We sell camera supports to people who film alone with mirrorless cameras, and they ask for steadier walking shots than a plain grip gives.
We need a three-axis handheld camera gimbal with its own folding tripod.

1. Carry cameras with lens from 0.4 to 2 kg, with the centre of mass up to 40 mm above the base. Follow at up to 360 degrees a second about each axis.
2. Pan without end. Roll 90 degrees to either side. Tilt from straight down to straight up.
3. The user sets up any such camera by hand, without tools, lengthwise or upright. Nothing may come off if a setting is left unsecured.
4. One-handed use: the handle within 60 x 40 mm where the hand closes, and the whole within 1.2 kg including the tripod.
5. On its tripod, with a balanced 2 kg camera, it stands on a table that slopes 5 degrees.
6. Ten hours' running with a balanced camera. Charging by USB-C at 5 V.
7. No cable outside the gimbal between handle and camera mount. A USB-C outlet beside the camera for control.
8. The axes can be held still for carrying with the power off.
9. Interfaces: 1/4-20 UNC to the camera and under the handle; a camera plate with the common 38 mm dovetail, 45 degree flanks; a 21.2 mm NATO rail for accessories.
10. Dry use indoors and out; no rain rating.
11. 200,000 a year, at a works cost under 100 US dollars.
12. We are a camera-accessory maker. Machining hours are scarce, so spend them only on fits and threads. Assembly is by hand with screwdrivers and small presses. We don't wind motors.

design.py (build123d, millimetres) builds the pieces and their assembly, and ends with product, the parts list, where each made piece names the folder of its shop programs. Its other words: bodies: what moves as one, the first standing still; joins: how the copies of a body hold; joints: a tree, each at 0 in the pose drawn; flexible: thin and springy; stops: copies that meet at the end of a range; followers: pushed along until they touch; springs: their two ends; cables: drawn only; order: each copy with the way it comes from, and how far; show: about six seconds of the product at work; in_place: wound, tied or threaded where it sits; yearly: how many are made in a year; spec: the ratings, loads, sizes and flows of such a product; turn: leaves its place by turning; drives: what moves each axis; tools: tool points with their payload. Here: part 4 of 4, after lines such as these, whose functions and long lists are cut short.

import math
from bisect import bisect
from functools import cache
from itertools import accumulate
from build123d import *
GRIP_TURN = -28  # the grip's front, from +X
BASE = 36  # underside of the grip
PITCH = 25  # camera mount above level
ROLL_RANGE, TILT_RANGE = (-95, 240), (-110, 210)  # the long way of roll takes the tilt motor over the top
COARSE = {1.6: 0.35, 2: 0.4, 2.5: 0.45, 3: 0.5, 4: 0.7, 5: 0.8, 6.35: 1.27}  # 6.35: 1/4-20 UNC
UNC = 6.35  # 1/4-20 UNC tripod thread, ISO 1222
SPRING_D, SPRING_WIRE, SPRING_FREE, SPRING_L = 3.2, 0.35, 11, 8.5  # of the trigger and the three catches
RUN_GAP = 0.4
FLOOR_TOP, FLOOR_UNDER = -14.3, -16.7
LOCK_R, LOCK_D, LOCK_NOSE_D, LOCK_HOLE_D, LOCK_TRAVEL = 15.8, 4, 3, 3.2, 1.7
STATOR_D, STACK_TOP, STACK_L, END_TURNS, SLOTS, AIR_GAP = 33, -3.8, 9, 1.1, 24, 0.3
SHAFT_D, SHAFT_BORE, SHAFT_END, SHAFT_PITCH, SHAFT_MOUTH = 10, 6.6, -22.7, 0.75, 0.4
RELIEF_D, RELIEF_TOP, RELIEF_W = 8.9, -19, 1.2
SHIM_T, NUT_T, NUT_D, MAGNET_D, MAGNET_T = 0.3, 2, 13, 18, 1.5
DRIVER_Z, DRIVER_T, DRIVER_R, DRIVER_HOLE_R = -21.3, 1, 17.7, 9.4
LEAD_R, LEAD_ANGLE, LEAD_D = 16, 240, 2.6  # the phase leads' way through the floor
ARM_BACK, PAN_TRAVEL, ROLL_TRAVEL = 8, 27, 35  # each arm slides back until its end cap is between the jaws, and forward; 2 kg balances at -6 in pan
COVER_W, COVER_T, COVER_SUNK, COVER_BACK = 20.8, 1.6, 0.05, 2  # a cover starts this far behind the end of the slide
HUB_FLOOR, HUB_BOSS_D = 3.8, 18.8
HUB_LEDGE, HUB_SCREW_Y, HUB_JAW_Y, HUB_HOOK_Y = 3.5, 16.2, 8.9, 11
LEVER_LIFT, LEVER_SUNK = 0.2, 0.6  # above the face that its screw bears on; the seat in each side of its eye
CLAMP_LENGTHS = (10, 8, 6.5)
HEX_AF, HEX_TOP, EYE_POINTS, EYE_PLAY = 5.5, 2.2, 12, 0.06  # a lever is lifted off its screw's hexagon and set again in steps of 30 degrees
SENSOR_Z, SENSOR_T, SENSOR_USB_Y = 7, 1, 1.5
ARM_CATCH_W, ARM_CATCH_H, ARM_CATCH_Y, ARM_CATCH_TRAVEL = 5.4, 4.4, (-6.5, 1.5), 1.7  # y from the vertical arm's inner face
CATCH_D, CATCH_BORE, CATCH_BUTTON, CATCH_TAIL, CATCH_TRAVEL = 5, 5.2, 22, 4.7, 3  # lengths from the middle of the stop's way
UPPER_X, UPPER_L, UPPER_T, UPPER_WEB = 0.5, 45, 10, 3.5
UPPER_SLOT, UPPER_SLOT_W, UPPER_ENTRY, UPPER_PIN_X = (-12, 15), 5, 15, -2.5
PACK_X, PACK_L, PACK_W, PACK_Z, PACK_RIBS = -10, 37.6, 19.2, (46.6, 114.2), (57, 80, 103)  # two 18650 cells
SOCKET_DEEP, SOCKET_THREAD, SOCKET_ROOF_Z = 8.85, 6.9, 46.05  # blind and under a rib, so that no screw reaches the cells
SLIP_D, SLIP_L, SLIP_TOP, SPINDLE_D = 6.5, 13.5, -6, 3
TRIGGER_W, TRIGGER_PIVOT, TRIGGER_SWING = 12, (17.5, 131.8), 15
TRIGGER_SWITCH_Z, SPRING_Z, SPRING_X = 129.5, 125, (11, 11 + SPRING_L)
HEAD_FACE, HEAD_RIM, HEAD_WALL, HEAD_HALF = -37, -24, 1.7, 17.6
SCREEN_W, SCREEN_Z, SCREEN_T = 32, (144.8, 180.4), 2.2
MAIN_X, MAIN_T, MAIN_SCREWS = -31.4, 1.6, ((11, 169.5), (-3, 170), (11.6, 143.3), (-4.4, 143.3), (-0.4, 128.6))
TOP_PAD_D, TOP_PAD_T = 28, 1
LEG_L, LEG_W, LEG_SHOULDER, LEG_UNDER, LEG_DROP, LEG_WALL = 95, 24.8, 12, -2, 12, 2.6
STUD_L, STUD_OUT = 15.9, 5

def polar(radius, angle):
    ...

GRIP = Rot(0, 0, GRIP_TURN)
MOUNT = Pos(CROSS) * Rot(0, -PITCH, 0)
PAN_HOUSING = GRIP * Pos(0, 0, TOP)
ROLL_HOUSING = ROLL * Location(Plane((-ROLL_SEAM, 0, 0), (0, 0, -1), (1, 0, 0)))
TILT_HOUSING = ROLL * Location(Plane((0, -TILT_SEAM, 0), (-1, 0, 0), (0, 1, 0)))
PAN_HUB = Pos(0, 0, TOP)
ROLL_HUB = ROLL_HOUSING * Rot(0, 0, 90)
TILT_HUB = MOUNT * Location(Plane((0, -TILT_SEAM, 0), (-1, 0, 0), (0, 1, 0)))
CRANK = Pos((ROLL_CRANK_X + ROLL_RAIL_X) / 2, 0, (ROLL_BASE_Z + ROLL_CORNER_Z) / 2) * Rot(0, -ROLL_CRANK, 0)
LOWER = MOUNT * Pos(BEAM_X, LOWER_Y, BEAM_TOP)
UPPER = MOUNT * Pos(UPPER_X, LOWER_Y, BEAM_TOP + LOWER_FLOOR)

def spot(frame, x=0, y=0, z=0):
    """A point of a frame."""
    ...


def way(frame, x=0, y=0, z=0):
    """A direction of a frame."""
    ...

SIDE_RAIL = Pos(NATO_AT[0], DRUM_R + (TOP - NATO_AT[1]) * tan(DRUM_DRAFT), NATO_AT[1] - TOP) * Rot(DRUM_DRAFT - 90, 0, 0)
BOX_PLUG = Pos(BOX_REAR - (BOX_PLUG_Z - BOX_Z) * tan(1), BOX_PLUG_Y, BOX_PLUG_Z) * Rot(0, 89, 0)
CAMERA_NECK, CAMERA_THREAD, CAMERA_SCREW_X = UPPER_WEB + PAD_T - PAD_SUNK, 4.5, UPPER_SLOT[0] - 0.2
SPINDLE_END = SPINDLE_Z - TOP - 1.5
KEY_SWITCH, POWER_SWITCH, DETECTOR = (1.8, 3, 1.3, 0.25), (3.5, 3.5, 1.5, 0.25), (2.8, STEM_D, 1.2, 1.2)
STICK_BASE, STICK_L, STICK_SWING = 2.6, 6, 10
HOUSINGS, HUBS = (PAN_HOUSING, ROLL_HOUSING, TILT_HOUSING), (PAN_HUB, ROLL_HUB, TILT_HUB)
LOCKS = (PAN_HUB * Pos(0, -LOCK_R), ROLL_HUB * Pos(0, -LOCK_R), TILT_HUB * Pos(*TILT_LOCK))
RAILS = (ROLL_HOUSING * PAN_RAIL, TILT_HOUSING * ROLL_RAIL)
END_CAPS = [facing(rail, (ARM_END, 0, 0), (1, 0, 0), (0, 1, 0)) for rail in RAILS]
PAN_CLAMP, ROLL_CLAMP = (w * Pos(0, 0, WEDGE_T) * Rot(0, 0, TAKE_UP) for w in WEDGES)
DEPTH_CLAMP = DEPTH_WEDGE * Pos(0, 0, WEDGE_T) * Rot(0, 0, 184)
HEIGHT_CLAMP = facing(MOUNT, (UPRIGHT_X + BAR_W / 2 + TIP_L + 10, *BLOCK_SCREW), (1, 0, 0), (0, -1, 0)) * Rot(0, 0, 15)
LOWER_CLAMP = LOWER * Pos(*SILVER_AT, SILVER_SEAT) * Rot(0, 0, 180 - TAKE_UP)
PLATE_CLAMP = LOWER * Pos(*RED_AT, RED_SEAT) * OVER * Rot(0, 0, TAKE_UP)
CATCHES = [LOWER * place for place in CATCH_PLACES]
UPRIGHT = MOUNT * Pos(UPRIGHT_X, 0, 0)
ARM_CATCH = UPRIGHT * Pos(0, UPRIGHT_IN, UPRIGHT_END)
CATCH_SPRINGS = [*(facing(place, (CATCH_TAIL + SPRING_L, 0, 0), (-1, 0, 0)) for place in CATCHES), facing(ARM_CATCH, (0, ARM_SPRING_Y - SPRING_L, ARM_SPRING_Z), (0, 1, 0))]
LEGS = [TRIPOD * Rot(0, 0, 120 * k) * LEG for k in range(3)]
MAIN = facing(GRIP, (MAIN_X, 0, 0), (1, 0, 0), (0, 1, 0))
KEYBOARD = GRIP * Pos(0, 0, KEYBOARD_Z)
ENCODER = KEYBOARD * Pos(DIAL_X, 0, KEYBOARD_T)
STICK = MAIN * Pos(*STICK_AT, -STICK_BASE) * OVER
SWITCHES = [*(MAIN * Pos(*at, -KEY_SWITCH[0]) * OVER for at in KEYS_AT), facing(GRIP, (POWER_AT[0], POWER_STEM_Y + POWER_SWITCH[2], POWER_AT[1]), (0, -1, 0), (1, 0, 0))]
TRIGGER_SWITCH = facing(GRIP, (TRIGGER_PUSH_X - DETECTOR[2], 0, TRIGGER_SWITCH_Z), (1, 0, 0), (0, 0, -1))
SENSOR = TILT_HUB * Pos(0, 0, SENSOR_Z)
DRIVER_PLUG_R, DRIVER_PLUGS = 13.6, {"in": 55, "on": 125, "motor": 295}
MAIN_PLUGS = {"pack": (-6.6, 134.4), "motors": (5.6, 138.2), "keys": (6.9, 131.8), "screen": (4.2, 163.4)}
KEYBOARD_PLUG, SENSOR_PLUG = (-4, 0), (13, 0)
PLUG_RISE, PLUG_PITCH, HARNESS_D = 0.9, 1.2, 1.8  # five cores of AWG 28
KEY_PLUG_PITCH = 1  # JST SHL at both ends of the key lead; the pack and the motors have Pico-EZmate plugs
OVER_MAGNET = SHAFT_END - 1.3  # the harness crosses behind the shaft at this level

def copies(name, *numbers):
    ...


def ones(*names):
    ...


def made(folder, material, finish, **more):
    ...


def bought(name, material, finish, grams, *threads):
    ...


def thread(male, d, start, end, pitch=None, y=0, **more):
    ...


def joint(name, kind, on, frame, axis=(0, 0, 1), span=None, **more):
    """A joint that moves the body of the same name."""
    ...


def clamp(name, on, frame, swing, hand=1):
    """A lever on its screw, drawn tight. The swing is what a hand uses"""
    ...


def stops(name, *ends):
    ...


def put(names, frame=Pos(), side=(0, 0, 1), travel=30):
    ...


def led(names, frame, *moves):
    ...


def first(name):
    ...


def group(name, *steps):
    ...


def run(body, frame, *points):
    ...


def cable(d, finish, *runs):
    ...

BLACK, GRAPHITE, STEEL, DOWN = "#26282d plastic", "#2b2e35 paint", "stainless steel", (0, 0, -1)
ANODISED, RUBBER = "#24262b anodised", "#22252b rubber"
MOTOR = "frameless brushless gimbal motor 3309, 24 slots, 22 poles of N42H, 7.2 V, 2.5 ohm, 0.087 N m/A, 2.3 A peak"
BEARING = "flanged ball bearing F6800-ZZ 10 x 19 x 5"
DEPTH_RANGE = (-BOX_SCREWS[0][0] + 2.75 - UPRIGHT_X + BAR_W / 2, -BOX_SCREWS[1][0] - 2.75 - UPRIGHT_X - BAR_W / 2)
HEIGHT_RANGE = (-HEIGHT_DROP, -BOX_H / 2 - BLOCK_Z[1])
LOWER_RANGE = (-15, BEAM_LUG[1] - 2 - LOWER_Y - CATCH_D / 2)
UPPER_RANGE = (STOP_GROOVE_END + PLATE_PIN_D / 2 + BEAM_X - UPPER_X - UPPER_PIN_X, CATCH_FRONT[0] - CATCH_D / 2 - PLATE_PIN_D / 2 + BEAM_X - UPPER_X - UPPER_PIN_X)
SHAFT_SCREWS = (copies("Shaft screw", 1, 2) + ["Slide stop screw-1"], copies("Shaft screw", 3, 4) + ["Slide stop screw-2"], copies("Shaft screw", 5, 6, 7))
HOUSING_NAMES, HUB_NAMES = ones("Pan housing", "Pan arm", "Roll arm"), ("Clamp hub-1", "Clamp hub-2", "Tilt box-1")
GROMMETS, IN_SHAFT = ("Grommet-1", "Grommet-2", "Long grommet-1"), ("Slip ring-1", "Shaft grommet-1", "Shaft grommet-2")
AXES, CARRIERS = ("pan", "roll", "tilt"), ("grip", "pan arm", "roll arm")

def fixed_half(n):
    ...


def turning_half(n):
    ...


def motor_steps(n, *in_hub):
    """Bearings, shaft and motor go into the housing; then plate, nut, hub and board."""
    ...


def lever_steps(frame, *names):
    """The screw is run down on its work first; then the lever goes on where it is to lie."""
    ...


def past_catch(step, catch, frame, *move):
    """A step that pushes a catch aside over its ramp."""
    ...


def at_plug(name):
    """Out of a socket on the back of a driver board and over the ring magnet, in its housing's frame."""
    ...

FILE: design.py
def ways(count, pitch=PLUG_PITCH):
    """Where a plug's wires lie, from its middle."""
    return [pitch * (k - (count - 1) / 2) for k in range(count)]


def main_plug(name, aside=0.0):
    """The mouth of a socket on the main board; those for the screen and the motors open upward, the others downward."""
    y, z = MAIN_PLUGS[name]
    return y + aside, z + 2 * (1 if name in ("screen", "motors") else -1), MAIN_T + PLUG_RISE


def into_shaft(body):
    bend = [(*polar(r, DRIVER_PLUGS["on"]), OVER_MAGNET + up) for r, up in ((4.1, -0.1), (0, 1.3), (-1.3, 5.4))]
    return run(body, HOUSINGS[CARRIERS.index(body)], *at_plug("on"), *bend, (0, 0, -10))


def to_driver(body):
    return run(body, HOUSINGS[CARRIERS.index(body)], (21.5, 0, -18), (17.4, 0, -18.4), (15.2, 0, -21), (12.4, 0, OVER_MAGNET + 0.1), (8, 0.6, OVER_MAGNET), (4.8, 3.6, OVER_MAGNET), *at_plug("in")[::-1])


def along_rail(n, travel):
    """Up through a hub, and along the lane between the arm's ribs to the covered channel, whose bows take up the slide."""
    return run(AXES[n], HUBS[n], (0, 0, -2), (0, 0, 2.4), (-1.6, 0, 6.2), (-5.4, 0, 7.8)) + run(CARRIERS[n + 1], RAILS[n], (-16, 0, 4), (-travel, 0, 4), (-travel - COVER_BACK - 1.5, 0, 4))


def service_loop(y, top):
    """A bow in the grip, so that a lead reaches its socket while the control head is held 40 away."""
    return run("grip", GRIP, (-13.5, y, top - 6), (-18.5, y, top), (-23.5, y, top - 6), (-23.5, y, 130.5), (-26, y, 127.2))


product = {
    "name": "Three-axis handheld camera gimbal",
    "yearly": 200000,
    # Motor shafts and base socket are bought in ready turned, the extrusions ready cut, all to drawing
    "pieces": {
        "Left shell": made("left_shell", "PA6-GF30", BLACK),
        "Right shell": made("right_shell", "PA6-GF30", BLACK),
        "Front skin": made("front_skin", "rubber", RUBBER),
        "Rear skin": made("rear_skin", "rubber", RUBBER),
        "Base socket": made("base_socket", "brass C360", "nickel", threads=[thread(False, UNC, 0, SOCKET_THREAD)]),
        "Control head": made("control_head", "PC-ABS", BLACK),
        "Key": made("key", "acetal (POM)", BLACK),
        "Joystick cap": made("joystick_cap", "acetal (POM)", BLACK),
        "Dial": made("dial", "acetal (POM)", BLACK),
        "Trigger": made("trigger", "PC-ABS", BLACK),
        "Trigger spring": made("trigger_spring", "stainless steel 304", STEEL),
        "Catch spring": made("trigger_spring", "stainless steel 304", STEEL),
        "Main board": made("main_board", "FR4", "green"),
        "Key board": made("key_board", "FR4", "green"),

        "Driver board": made("driver_board", "FR4", "green"),
        "Sensor board": made("sensor_board", "FR4", "green"),
        "Pan housing": made("pan_housing", "aluminium A380", GRAPHITE),
        "Side rail": made("side_rail", "aluminium 6063-T6", ANODISED),
        "Motor shaft": made("motor_shaft", "stainless steel 303", STEEL, threads=[thread(True, SHAFT_D, SHAFT_END, RELIEF_TOP - RELIEF_W, SHAFT_PITCH)]),
        "Housing plate": made("housing_plate", "stainless spring steel 301", STEEL),
        "Lock slider": made("lock_slider", "stainless steel 420", "blackened steel"),
        "Clamp hub": made("clamp_hub", "aluminium A380", GRAPHITE, threads=[thread(False, 4, HUB_FLOOR + HUB_LEDGE, RUN_GAP, y=HUB_SCREW_Y)]),
        "Wedge": made("wedge", "stainless steel 316", "blackened steel"),
        "Long wedge": made("long_wedge", "stainless steel 316", "blackened steel"),
        "Lever": made("lever", "zinc", "#8c8f94 paint"),
        "Lower plate lever": made("lever", "zinc", "#a9acb0 paint"),
        "Red lever": made("red_lever", "zinc", "#c4161c paint"),
        "Height lever": made("short_lever", "zinc", "#a9acb0 paint"),
        **{name: made(name.lower().replace("-", "_").replace(" ", "_"), "stainless steel 304", STEEL, threads=[thread(True, 4, -COARSE[4], -length, **hand)])
           for name, length, hand in zip(("Clamp screw", "Left-hand clamp screw", "Short left-hand clamp screw"), CLAMP_LENGTHS, ({}, {"hand": "left"}, {"hand": "left"}))},
        "Pan arm": made("pan_arm", "aluminium A380", GRAPHITE),
        "Roll arm": made("roll_arm", "aluminium A380", GRAPHITE),
        "Pan arm cover": made("pan_cover", "aluminium A380", GRAPHITE),
        "Roll arm cover": made("roll_cover", "aluminium A380", GRAPHITE),
        "Arm sleeve": made("arm_sleeve", "rubber", RUBBER),
        "Roll cap": made("roll_cap", "PC-ABS", BLACK),
        "Tilt cap": made("tilt_cap", "PC-ABS", BLACK),
        "End cap": made("end_cap", "PC-ABS", BLACK),
        "Tilt box": made("tilt_box", "aluminium A380", GRAPHITE),
        "Tilt rail": made("tilt_rail", "aluminium A380", GRAPHITE),
        "Vertical arm": made("vertical_arm", "aluminium 6063-T6", ANODISED),
        "Stop cap": made("stop_cap", "PA6-GF30", BLACK),
        "Arm catch": made("arm_catch", "stainless steel 316", "blackened steel"),
        "Horizontal arm": made("horizontal_arm", "aluminium A380", GRAPHITE),
        "Lower plate": made("lower_plate", "aluminium 6063-T6", ANODISED),
        "Slide nut": made("slide_nut", "stainless steel 316", STEEL),
        "Plate jaw": made("plate_jaw", "stainless steel 316", "blackened steel"),
        **dict.fromkeys(("Front catch", "Rear catch"), made("catch", "stainless steel 316", STEEL)),
        "Upper plate": made("upper_plate", "aluminium 6063-T6", ANODISED),
        "Plate pad": made("plate_pad", "rubber", RUBBER),
        "Tripod hub": made("tripod_hub", "aluminium A380", GRAPHITE, threads=[thread(False, UNC, BASE + STUD_OUT - STUD_L, BASE - TOP_PAD_T)]),
        "Tripod pad": made("tripod_pad", "rubber", RUBBER),
        "Leg": made("leg", "PA6-GF30", BLACK),
        "Leg pad": made("leg_pad", "rubber", "#4a4d54 rubber"),
        "Battery pack": bought("Li-ion pack 2S 18650, 7.2 V 2450 mAh, with protection board and thermistor", "steel", "blue plastic", 96),
        "Touchscreen": bought("1.4 inch colour touchscreen module 3.3 V with cover glass and flex tail", "glass", "#08090b paint", 5),
        **dict.fromkeys(("Dial encoder", "Encoder shaft"), bought("rotary encoder 10 mm, 3 mm D shaft", "steel", STEEL, 0.6)),
        **dict.fromkeys(("Key switch", "Key switch stem"), bought("tact switch 6 x 6 x 3.1, plunger 3 across", "PA6", "black plastic", 0.1)),
        **dict.fromkeys(("Power switch", "Power switch stem"), bought("tact switch 6 x 6, side push, tall, plunger 3.5 across", "PA6", "black plastic", 0.05)),
        **dict.fromkeys(("Trigger switch", "Trigger switch stem"), bought("detector switch 6 x 6, side push, closes at 0.3 of 1.2 mm", "PA6", "black plastic", 0.03)),
        **dict.fromkeys(("Joystick", "Joystick stick"), bought("two-axis analogue joystick 12 mm, self-centring", "PA6", "black plastic", 0.5)),
        **dict.fromkeys(("Slip ring", "Slip ring spindle"), bought("capsule slip ring 6.5 mm, 6 ways, 2 A a way", "PA6", "black plastic", 0.8)),
        "Stator": bought(MOTOR, "steel", "copper", 31),
        "Rotor": bought(MOTOR, "steel", "zinc steel", 19.5),
        "Bearing outer ring": bought(BEARING, "steel", "steel", 4.3),
        "Bearing inner ring": bought(BEARING, "steel", "steel", 1.8),
        "Shim": bought("shim ring 10 x 12 x 0.3", "steel", "steel", 0.1),
        "Shaft nut": bought("slotted round nut M10x0.75, 13 x 2", "brass C360", "brass", 0.9, thread(False, SHAFT_D, 0, -NUT_T, SHAFT_PITCH)),
        "Ring magnet": bought("ring magnet N45 18 x 13 x 1.5, magnetised across", "steel", "nickel", 1.4),
        "Grommet": bought("sleeve grommet 6.3 x 4 x 3", "rubber", RUBBER, 0.07),
        "Long grommet": bought("sleeve grommet 6.3 x 4 x 4.5", "rubber", RUBBER, 0.1),
        "Shaft grommet": bought("sleeve grommet 6.7 x 4.8 x 3", "rubber", RUBBER, 0.06),
        "Wave washer": {**bought("wave spring washer 3.2 x 7 x 0.2, free height 1, 60 N a mm", "stainless spring steel 301", STEEL, 0.05), "flexible": True},
        "Lever screw": bought("wafer head screw M2x2.5, head 7 x 0.6", "steel", "blackened steel", 0.22, thread(True, 2, 0, -2.5)),
        "Tipped clamp screw": bought("low cap screw M4x10 with a 2 mm brass tip, knurled head", STEEL, STEEL, 1.7, thread(True, 4, 0, -10)),
        "Main board screw": bought("thread-forming screw for plastics 1.4x4.5, pan head", "steel", "blackened steel", 0.07, thread(True, 1.4, 0, -4.5, -0.64)),
        "Cover screw": bought("countersunk screw ISO 14581 M1.6x4", "steel", "blackened steel", 0.07, thread(True, 1.6, -1, -4)),
        "Camera screw": bought("captive camera screw 1/4-20 UNC with folding ring", STEEL, STEEL, 5, thread(True, UNC, CAMERA_NECK + CAMERA_THREAD, CAMERA_NECK)),  # it goes into the camera
        "Tripod stud": bought("stud 1/4-20 UNC x 5/8", STEEL, STEEL, 3.2, thread(True, UNC, 0, STUD_L)),
        **{name: {"bought": size, "finish": "blackened steel"} for name, size in {
            "Shell screw": "TAPPING 2.2x9.5", "Head screw": "ISO10642 M2x5", "Bulkhead screw": "ISO4762 M2.5x6", "Side rail screw": "ISO10642 M2.5x8", "Stop cap screw": "ISO10642 M2x6",
            "Driver screw": "ISO7045 M1.6x3", "Sensor screw": "ISO7045 M1.6x3", "Blanking screw": "ISO7045 M2.5x4", "Shaft screw": "ISO4762 M2x6", "Slide stop screw": "ISO4762 M2x8", "End cap screw": "ISO4762 M2.5x8"}.items()},
        "Rail screw": {"bought": "ISO4762 M3x12", "finish": STEEL},
        **{name: {"bought": size} for name, size in {
            "Pillar pin": "ISO2338 2x10", "Roll stop pin": "ISO2338 2.5x5", "Slide stop pin": "ISO2338 2x6", "Nut key pin": "ISO2338 2x5", "Plate stop pin": "ISO2338 3x10", "Height stop pin": "ISO2338 3x12", "Leg pin": "ISO2338 3x18",
            "Front catch pin": "ISO2338 2x10", "Rear catch pin": "ISO2338 2x10", "Lock friction ring": "ORING 2x1", "Foot": "FOOT 10x3"}.items()},
    },
    "bodies": {
        "grip": ["Left shell-1"],
        "pan": [*turning_half(1), "Wedge-1"],
        "pan arm": [*fixed_half(2), *ones("Pan arm cover", "Roll cap", "End cap", "End cap screw", "Slide stop pin"), *copies("Cover screw", 1, 2)],
        "roll": [*turning_half(2), "Wedge-2", "Roll stop pin-1"],
        "roll arm": [*fixed_half(3), *ones("Roll arm cover", "Arm sleeve", "Tilt cap"), "End cap-2", "End cap screw-2", "Slide stop pin-2", *copies("Cover screw", 3, 4)],
        "tilt": [*turning_half(3), *ones("Sensor board", "Tilt rail", "Blanking screw"), *copies("Sensor screw", 1, 2, 3), *copies("Rail screw", 1, 2)],
        "depth": [*ones("Vertical arm", "Long wedge", "Stop cap"), *copies("Stop cap screw", 1, 2), "Catch spring-3"],
        "height": ones("Horizontal arm", "Height stop pin"),
        "lower plate": [*ones("Lower plate", "Slide nut", "Nut key pin", "Plate jaw", "Front catch pin", "Rear catch pin"), *copies("Catch spring", 1, 2)],
        "upper plate": [*ones("Upper plate", "Plate stop pin"), *copies("Plate pad", 1, 2)],
        "camera screw": ["Camera screw-1"],
        **{f"{axis} lock": [f"Lock slider-{n}", f"Lock friction ring-{n}"] for n, axis in enumerate(AXES, 1)},
        "pan lever": ["Clamp screw-1", "Lever-1", "Lever screw-1"],
        "roll lever": ["Clamp screw-2", "Lever-2", "Lever screw-2"],
        "depth lever": ["Left-hand clamp screw-1", "Lever-3", "Lever screw-3"],
        "height lever": ["Tipped clamp screw-1", "Height lever-1"],
        "lower lever": ["Short left-hand clamp screw-1", "Lower plate lever-1", "Lever screw-4"],
        "red lever": ["Clamp screw-3", "Red lever-1", "Lever screw-5"],
        "front catch": ["Front catch-1"],
        "rear catch": ["Rear catch-1"],
        "arm catch": ["Arm catch-1"],
        **{f"leg {n}": [f"Leg-{n}", f"Leg pad-{n}", f"Foot-{n}"] for n in (1, 2, 3)},
        "dial": ones("Dial", "Encoder shaft"),
        "trigger": ["Trigger-1"],
        "trigger switch": ["Trigger switch stem-1"],
        "joystick": ones("Joystick stick", "Joystick cap"),
        "mode key": ["Key switch stem-1", "Key-1"],
        "record key": ["Key switch stem-2", "Key-2"],
        "power key": ["Power switch stem-1", "Key-3"],
    },
    "joins": [
        *([f"{name}-{n}", housing, "glue"] for n, housing in enumerate(HOUSING_NAMES, 1) for name in ("Stator", "Housing plate")),
        *([f"Bearing outer ring-{k + 1}", HOUSING_NAMES[k // 2], "press"] for k in range(6)),
        *([f"Bearing inner ring-{k + 1}", f"Motor shaft-{k // 2 + 1}", "glue"] for k in range(6)),
        *([name, f"Motor shaft-{n}", "glue"] for n in (1, 2, 3) for name in (f"Shaft nut-{n}", *SHAFT_SCREWS[n - 1])),  # thread locker
        ["Tripod stud-1", "Tripod hub-1", "glue"],  # thread locker
        *([f"Ring magnet-{n}", f"Shaft nut-{n}", "glue"] for n in (1, 2, 3)),
        *([grommet, hub, "press"] for grommet, hub in zip(GROMMETS, HUB_NAMES)),
        *([f"Shaft grommet-{n}", f"Motor shaft-{n + 1}", "press"] for n in (1, 2)),
        ["Slip ring-1", "Motor shaft-1", "glue"],
        *([*ones(f"{arm} cover", arm), "glue"] for arm in ("Pan arm", "Roll arm")),  # epoxy on the masked rebate
        # Caps, sleeve, screen, skins and pads are stuck with adhesive tape, and peel off for repair
        *([*ones(a, b), "glue"] for a, b in (("Roll cap", "Pan arm"), ("Tilt cap", "Roll arm"), ("Arm sleeve", "Roll arm"), ("Touchscreen", "Control head"), ("Tripod pad", "Tripod hub"))),
        *([*ones(a, b), "glue"] for a in ("Front skin", "Rear skin") for b in ("Left shell", "Right shell")),
        *([f"Plate pad-{n}", "Upper plate-1", "glue"] for n in (1, 2)),
        *([f"{name}-{n}", f"Leg-{n}", "glue"] for name in ("Leg pad", "Foot") for n in (1, 2, 3)),
        *([f"Leg pin-{n}", "Tripod hub-1", "press"] for n in (1, 2, 3)),
        *([name, "Main board-1", "solder"] for name in ("Key switch-1", "Key switch-2", "Power switch-1", "Joystick-1")),
        *([name, "Key board-1", "solder"] for name in ones("Dial encoder", "Trigger switch")),
        *([a, b, "press"] for a, b in (("Pillar pin-1", "Pan housing-1"), ("Roll stop pin-1", "Clamp hub-2"), ("Plate stop pin-1", "Upper plate-1"), ("Height stop pin-1", "Horizontal arm-1"), ("Nut key pin-1", "Lower plate-1"),
                                       ("Front catch pin-1", "Lower plate-1"), ("Rear catch pin-1", "Lower plate-1"),
                                       ("Dial-1", "Encoder shaft-1"), ("Joystick cap-1", "Joystick stick-1"), ("Height lever-1", "Tipped clamp screw-1"))),
        *([f"Slide stop pin-{n}", HOUSING_NAMES[n], "press"] for n in (1, 2)),
        ["Slip ring spindle-1", "Left shell-1", "glue"],  # a dab of silicone, which lets it float
    ],
    "joints": [
        joint("pan", "hinge", "grip", PAN_HUB),
        joint("pan arm", "slide", "pan", PAN_HUB, (1, 0, 0), (-ARM_BACK, PAN_TRAVEL), after={"pan lever": 90}, holds_by=["Wedge-1", "Pan arm-1"]),
        # Roll has its whole range with the roll arm slid in by 24 or 25, for the lightest camera. Further out its rubber sleeve meets the pan arm at -65, and the tilt box can meet the pan lever from 225
        joint("roll", "hinge", "pan arm", ROLL_HUB, DOWN, ROLL_RANGE),
        joint("roll arm", "slide", "roll", ROLL_HUB, (1, 0, 0), (-ARM_BACK, ROLL_TRAVEL), after={"roll lever": 90}, holds_by=["Wedge-2", "Roll arm-1"]),
        joint("tilt", "hinge", "roll arm", TILT_HUB, DOWN, [end - PITCH for end in TILT_RANGE]),
        joint("depth", "slide", "tilt", UPRIGHT, (1, 0, 0), DEPTH_RANGE, after={"depth lever": -90}, holds_by=ones("Long wedge", "Tilt rail")),
        joint("height", "slide", "depth", UPRIGHT, span=HEIGHT_RANGE, after={"height lever": 90}, holds_by=ones("Tipped clamp screw", "Vertical arm")),
        joint("lower plate", "slide", "height", LOWER, (0, 1, 0), LOWER_RANGE, after={"lower lever": -75}, holds_by=ones("Slide nut", "Horizontal arm")),
        joint("upper plate", "slide", "lower plate", UPPER, (1, 0, 0), UPPER_RANGE, after={"red lever": 75}, holds_by=ones("Lower plate", "Upper plate")),
        joint("camera screw", "slide", "upper plate", UPPER * Pos(CAMERA_SCREW_X, 0, UPPER_T), (1, 0, 0), (0, UPPER_ENTRY + UNC / 2 - 2.3 - CAMERA_SCREW_X), holds_by="hand"),
        clamp("pan lever", "pan", PAN_CLAMP, 120),
        clamp("roll lever", "roll", ROLL_CLAMP, 120),
        clamp("depth lever", "depth", DEPTH_CLAMP, 120, -1),
        clamp("height lever", "height", HEIGHT_CLAMP, 120),
        clamp("lower lever", "lower plate", LOWER_CLAMP, 90, -1),
        clamp("red lever", "lower plate", PLATE_CLAMP, 80),
        *(joint(f"{axis} lock", "slide", axis, place, DOWN, (0, LOCK_TRAVEL), holds_by=[f"Lock friction ring-{n}", HUB_NAMES[n - 1]], after={axis: locked})
          for n, (axis, place, locked) in enumerate(zip(AXES, LOCKS, (GRIP_TURN, 0, -PITCH)), 1)),
        *(joint(name, "slide", "lower plate", place, (1, 0, 0), (0, CATCH_TRAVEL)) for name, place in zip(("front catch", "rear catch"), CATCHES)),
        joint("arm catch", "slide", "depth", ARM_CATCH, (0, -1, 0), (0, ARM_CATCH_TRAVEL)),
        *(joint(f"leg {n}", "hinge", "grip", place, (0, 1, 0), (0, 90 - LEG_DROP), lifted=True, holds_by=[f"Wave washer-{n}", f"Leg-{n}"]) for n, place in enumerate(LEGS, 1)),
        joint("dial", "hinge", "grip", ENCODER),
        joint("trigger", "hinge", "grip", GRIP * Pos(TRIGGER_PIVOT[0], 0, TRIGGER_PIVOT[1]), (0, 1, 0), (0, TRIGGER_SWING)),
        joint("trigger switch", "slide", "grip", TRIGGER_SWITCH, DOWN, (0, DETECTOR[3])),
        joint("joystick", "ball", "grip", STICK, span=(-STICK_SWING, STICK_SWING)),
        *(joint(name, "slide", "grip", place, DOWN, (0, KEY_SWITCH[3])) for name, place in zip(("mode key", "record key", "power key"), SWITCHES)),
    ],
    "stops": [
        *stops("pan arm", (-ARM_BACK, "End cap-1", "Clamp hub-1"), (PAN_TRAVEL, "Slide stop pin-1", "Slide stop screw-1")),
        *stops("roll arm", (-ARM_BACK, "End cap-2", "Clamp hub-2"), (ROLL_TRAVEL, "Slide stop pin-2", "Slide stop screw-2")),
        *stops("depth", (DEPTH_RANGE[0], "Vertical arm-1", "Rail screw-1"), (DEPTH_RANGE[1], "Vertical arm-1", "Rail screw-2")),
        *stops("height", (HEIGHT_RANGE[0], "Horizontal arm-1", "Arm catch-1"), (HEIGHT_RANGE[1], "Horizontal arm-1", "Tilt box-1")),
        *stops("lower plate", (LOWER_RANGE[0], "Lower plate-1", "Horizontal arm-1"), (LOWER_RANGE[1], "Rear catch-1", "Horizontal arm-1")),
        *stops("upper plate", (UPPER_RANGE[0], "Plate stop pin-1", "Lower plate-1"), (UPPER_RANGE[1], "Plate stop pin-1", "Front catch-1")),
        *(stop for end in ("Front", "Rear") for stop in stops(f"{end.lower()} catch", *((at, f"{end} catch-1", f"{end} catch pin-1") for at in (0, CATCH_TRAVEL)))),
        *stops("arm catch", *((at, "Arm catch-1", "Stop cap-1") for at in (0, ARM_CATCH_TRAVEL))),
        *stops("trigger", (0, "Trigger-1", "Left shell-1"), (TRIGGER_SWING, "Trigger-1", "Left shell-1")),
        *(stop for n in (1, 2, 3) for stop in stops(f"leg {n}", (0, f"Leg-{n}", "Tripod hub-1"))),
    ],
    "followers": [{"joint": "trigger switch", "between": ones("Trigger switch stem", "Trigger"), "toward": -1}],
    "springs": [
        {"copy": "Trigger spring-1", "from": ["grip", spot(GRIP, SPRING_X[0], 0, SPRING_Z)], "to": ["trigger", spot(GRIP, SPRING_X[1], 0, SPRING_Z)]},
        *({"copy": f"Catch spring-{n}", "from": [seat, spot(place)], "to": [body, spot(place, z=SPRING_L)]}
          for n, (place, seat, body) in enumerate(zip(CATCH_SPRINGS, ("lower plate", "lower plate", "depth"), ("front catch", "rear catch", "arm catch")), 1)),
    ],
    # Direct drives, no brakes: rated at 1.26 A (4 W), peak at 2.3 A (13 W), which needs 6.3 V at the driver; a camera balanced within 2 mm asks for 0.04 N m, and pans up to speed in 0.3 s
    "drives": [{"joint": axis, "by": [f"Stator-{n}", f"Rotor-{n}"], "rated": 0.11, "peak": 0.2, "speed": 360, "brake": False} for n, axis in enumerate(AXES, 1)],
    "tools": [{"on": "Upper plate-1", "at": spot(MOUNT, 1.5, 9, 4), "payload_kg": 2}],
    # Rails: the pack gives 7.2 V through its protection board and a 4 A fuse to the main board, which charges it from USB-C (5 V; 2 A where the data pair shows a charger, else 0.5 A).
    # Motor rail: 7.2 V through a breaker, which switches it and latches off at 4 A. A motor takes 0.6 A of it as rated and 2 A at peak; the controller keeps the sum of the three under 3 A.
    # Supply and ground each have two cores, two contacts and two ways of the slip ring, which bear 4 A together; the fifth core is the serial bus.
    # The harness (Pico-EZmate plugs, whose contacts go in after threading) runs from the main board to the pan driver, through the slip ring to the roll driver, the tilt driver and the sensor board.
    # Each motor has three leads to the driver board behind it (5 A bridge), which reads the ring magnet with an angle sensor and the housing's heat with a thermistor.
    # Main, driver and sensor boards make their own 3.3 V (0.05 A); the sensor board, as USB host, gives the camera 5 V (0.5 A), and has a TVS array at its socket.
    # Screen (flex tail), joystick and key board (dial, trigger) hang on a load switch; switched off, only the sleeping processor and its regulator stay on the pack (0.02 mA).
    # There is no stop button: the processor reads the power key, and opens the breaker and the load switch.
    "cables": [
        *(cable(0.9, f"{colour} plastic", run("grip", GRIP, (-13, y - 4.6, PACK_Z[1]), (-13, y - 5.6, 124)), service_loop(y + MAIN_PLUGS["pack"][0], 141), run("grip", MAIN, main_plug("pack", y)))
          for colour, y in zip(("red", "red", "yellow", "black", "black"), ways(5))),
        *(cable(0.6, "black plastic", run("grip", KEYBOARD, (KEYBOARD_PLUG[0] - 2, KEYBOARD_PLUG[1] + y, -PLUG_RISE)), run("grip", GRIP, (-10.5, y + 1.5, 133), (-13.3, y + 5, 137)),
                service_loop(y + MAIN_PLUGS["keys"][0], 147), run("grip", MAIN, main_plug("keys", y))) for y in ways(5, KEY_PLUG_PITCH)),
        cable(0.2, "#b0651c plastic", run("grip", GRIP, (HEAD_FACE + SCREEN_T, 4.2, 176), (-31, 4.2, 176), (-29, 4.2, 174)), run("grip", MAIN, main_plug("screen"))),
        cable(HARNESS_D, "black plastic", run("grip", MAIN, main_plug("motors")),
              run("grip", GRIP, (-27.6, 5, 145), (-24, 2.5, 153), (-19, -3, 157), (-15, -10, 155), (-10, -11, 150.5), (-9.5, -3, 149), (-9.5, 5, 150.5), (-3, 9, 151), (3.6, 6.4, 152.6)), run("grip", PAN_HOUSING, *at_plug("in")[::-1])),
        cable(HARNESS_D, "black plastic", run("grip", PAN_HOUSING, *at_plug("on")), run("grip", GRIP, (-5.2, 3, 154.5), (-4.6, 0, 150.4), (-1.2, 0, 150.6)), run("grip", PAN_HOUSING, (0, 0, SPINDLE_END))),
        cable(HARNESS_D, "black plastic", run("pan", PAN_HUB, (0, 0, SLIP_TOP)), along_rail(0, PAN_TRAVEL), run("pan arm", RAILS[0], (-39, -5.5, 4), (-51, 4.2, 4), (-62, -4.2, 4), (-73, 4, 4.2)),
              run("pan arm", ROLL_HOUSING, (36, 0, -16.5), (27, 0, -17.6)), to_driver("pan arm")),
        cable(HARNESS_D, "black plastic", into_shaft("pan arm"), along_rail(1, ROLL_TRAVEL), run("roll arm", RAILS[1], (-46, -5, 4), (-57, 4, 4)),
              run("roll arm", TILT_HOUSING * CRANK, (17, -4, 4), (2, 4.5, 4), (-13, -4.5, 4)), run("roll arm", TILT_HOUSING, (66, 4.5, -6.7), (52, -4, -6.7), (38, 0, -6.7), (31, 0, -9), (28.6, 0, -13.4), (26, 0, -17.2)),
              to_driver("roll arm")),
        cable(HARNESS_D, "black plastic", into_shaft("roll arm"), run("tilt", TILT_HUB, (0, 0, -2), (0, 0, 7), (1.8, 0, 11), (6, 0, 11.2)), run("tilt", SENSOR, (SENSOR_PLUG[0] - 2, SENSOR_PLUG[1], SENSOR_T + PLUG_RISE))),
        *(cable(1.4, "copper", run(body, housing, (*polar(LEAD_R - 0.5, LEAD_ANGLE), STACK_TOP - STACK_L - END_TURNS), (*polar(LEAD_R, LEAD_ANGLE), FLOOR_UNDER), (*polar(LEAD_R, LEAD_ANGLE), DRIVER_Z),
                                   (*polar(13.4, LEAD_ANGLE + 5), OVER_MAGNET + 0.2), (*polar(8.4, LEAD_ANGLE + 22), OVER_MAGNET), *at_plug("motor")[::-1])) for body, housing in zip(CARRIERS, HOUSINGS)),
    ],
    "order": [
        group("pan motor", *motor_steps(1), put(ones("Slip ring", "Slip ring spindle"), GRIP, DOWN), put("Pillar pin-1", GRIP, (0, -1, 0))),
        group("controls", first("Key board-1"), put(ones("Dial encoder", "Encoder shaft")), put(ones("Trigger switch", "Trigger switch stem"), GRIP, DOWN), put("Dial-1")),
        first("Left shell-1"),
        *(put(name, GRIP, (0, -1, 0), 45) for name in ("Base socket-1", "Battery pack-1", "@controls", "Trigger-1", "Trigger spring-1", "@pan motor", "Right shell-1", copies("Shell screw", 1, 2, 3, 4))),
        put(copies("Bulkhead screw", 1, 2), GRIP, (-1, 0, 0)), put("Side rail-1", GRIP, (0, 1, 0)), put(copies("Side rail screw", 1, 2), PAN_HOUSING * SIDE_RAIL),
        group("main board", first("Main board-1"), *(put([f"Key switch-{n}", f"Key switch stem-{n}"], MAIN, DOWN) for n in (1, 2)), put(ones("Joystick", "Joystick stick"), MAIN, DOWN),
              put(ones("Power switch", "Power switch stem"), MAIN)),
        group("head", first("Control head-1"), put("Touchscreen-1", MAIN, DOWN), put(copies("Key", 1, 2), MAIN), led("Key-3", GRIP, (0, 5, 0), (30, 0, 0)),
              led("@main board", GRIP, (0.15, 0, 0), (0, 1, 0), (30, 0, 0)), put(copies("Main board screw", 1, 2, 3, 4, 5), MAIN), put("Joystick cap-1", MAIN, DOWN)),
        # Pack, key board and harness are plugged into the main board before the head swings in
        {**put("@head", GRIP, (-1, 0, 1), 40), "turn": {"at": spot(GRIP, -33, 0, 123.4), "axis": way(GRIP, y=-1), "angle": 25}},
        put("Head screw-1", GRIP, (0, 1, 0)), put("Head screw-2", GRIP, (0, -1, 0)),
        put("Front skin-1", GRIP, (1, 0, 0), 40), put("Rear skin-1", GRIP, (-1, 0, 0), 40),
        # Each arm slides on with its channel and its motor's back open, over the lead that comes up through the hub
        group("pan arm", *motor_steps(2, put("Roll stop pin-1", ROLL_HUB, DOWN)), put("Shaft grommet-1", ROLL_HUB, DOWN), put("Slide stop pin-1", RAILS[0], DOWN)),
        put("@pan arm", PAN_HUB, (-1, 0, 0), 60), put("End cap-1", END_CAPS[0]), put("End cap screw-1", END_CAPS[0]), put("Wedge-1"), *lever_steps(PAN_CLAMP, "Clamp screw-1", "Lever-1", "Lever screw-1"),
        group("roll arm", *motor_steps(3), put("Shaft grommet-2", TILT_HUB, DOWN), put("Slide stop pin-2", RAILS[1], DOWN),
              led("Sensor board-1", TILT_HUB, (1.6, 0, 0), (0, 0, 30)), put(copies("Sensor screw", 1, 2, 3), TILT_HUB), put("Tilt rail-1", TILT_HUB), put("Rail screw-1", TILT_HUB),
              put("Blanking screw-1", TILT_HUB * BOX_PLUG, travel=6)),
        put("@roll arm", ROLL_HUB, (-1, 0, 0), 60), put("End cap-2", END_CAPS[1]), put("End cap screw-2", END_CAPS[1]), put("Wedge-2", ROLL_HUB),
        *lever_steps(ROLL_CLAMP, "Clamp screw-2", "Lever-2", "Lever screw-2"),
        # The leads are laid in the open channels and plugged into the roll and tilt drivers; covers, sleeve and caps follow
        led("Pan arm cover-1", RAILS[0], (0, 0, -2.5), (-40, 0, 0)), put(copies("Cover screw", 1, 2), RAILS[0], DOWN),
        put("Roll arm cover-1", TILT_HOUSING * CRANK, DOWN), put(copies("Cover screw", 3, 4), TILT_HOUSING * CRANK, DOWN), {"put": ["Arm sleeve-1"], "in_place": "opened"},
        put("Roll cap-1", ROLL_HUB, DOWN), put("Tilt cap-1", TILT_HOUSING, DOWN),
        group("vertical arm", first("Vertical arm-1"), put("Catch spring-3", MOUNT, DOWN), put("Arm catch-1", MOUNT, DOWN), put("Stop cap-1", MOUNT, DOWN), put(copies("Stop cap screw", 1, 2), MOUNT, DOWN)),
        put("@vertical arm", MOUNT, (1, 0, 0), 60), put("Rail screw-2", TILT_HUB), put("Long wedge-1", MOUNT), *lever_steps(DEPTH_CLAMP, "Left-hand clamp screw-1", "Lever-3", "Lever screw-3"),
        group("upper plate", first("Upper plate-1"), put(copies("Plate pad", 1, 2), UPPER), put("Plate stop pin-1", UPPER, DOWN), led("Camera screw-1", UPPER, (UPPER_ENTRY - CAMERA_SCREW_X, 0, 0), (0, 0, -20))),
        # Both plates' levers go on their screws with the clamped piece in place
        group("plates", first("Lower plate-1"), put("Plate jaw-1", LOWER), put("Clamp screw-3", PLATE_CLAMP), put("Slide nut-1", LOWER, DOWN), put("Nut key pin-1", LOWER, DOWN),
              put("Short left-hand clamp screw-1", LOWER),
              *(step for n, (end, place) in enumerate(zip(("Front", "Rear"), CATCHES), 1)
                for step in (put(f"Catch spring-{n}", place, (-1, 0, 0), 40), put(f"{end} catch-1", place, (-1, 0, 0)), put(f"{end} catch pin-1", place, DOWN))),
              group("horizontal arm", first("Horizontal arm-1"), put("Height stop pin-1", MOUNT, (1, 0, 0))),
              past_catch(put("@horizontal arm", LOWER, (0, -1, 0), 70), "Rear catch-1", CATCHES[1], CATCH_TRAVEL),
              led("Lower plate lever-1", LOWER, (0, 0, HEX_TOP - LEVER_LIFT + 0.1), (0, 20, 0)), put("Lever screw-4", LOWER),
              past_catch(put("@upper plate", UPPER, (1, 0, 0), 60), "Front catch-1", CATCHES[0], CATCH_TRAVEL),
              led("Red lever-1", LOWER, (0, 0, LEVER_LIFT - HEX_TOP - 0.1), (0, -20, 0)), put("Lever screw-5", PLATE_CLAMP)),
        past_catch(put("@plates", MOUNT, DOWN, 32), "Arm catch-1", ARM_CATCH, 0, -ARM_CATCH_TRAVEL), *lever_steps(HEIGHT_CLAMP, "Tipped clamp screw-1", "Height lever-1"),
        group("tripod", first("Tripod hub-1"), put("Tripod stud-1"), put("Tripod pad-1"),
              *(step for n, place in enumerate(LEGS, 1) for step in (group(f"leg {n}", first(f"Leg-{n}"), put(f"Leg pad-{n}", place), put(f"Foot-{n}", place, DOWN)), put(f"@leg {n}", side=DOWN),
                                                                     put(f"Wave washer-{n}", side=DOWN), put(f"Leg pin-{n}", place, (0, -1, 0))))),
        put("@tripod", side=DOWN),
    ],
    "show": [
        {"move": {"tilt": -PITCH}, "seconds": 0.8},
        {"move": {"pan": 70, "tilt": 20}, "seconds": 1.2},
        {"move": {"pan": -110, "tilt": -55}, "seconds": 1.8},
        {"move": {"roll": 35, "tilt": -PITCH}, "seconds": 0.8},
        {"move": {"roll": -35}, "seconds": 0.9},
        {"move": {"pan": 0, "roll": 0, "tilt": 0}, "seconds": 1.1},
    ],
    "spec": {"grams": 978, "volts": 7.2, "watts": 1.7, "run_hours": 10, "mates": [["Base socket-1", "1/4-20"], ["Camera screw-1", "1/4-20"]]},
}
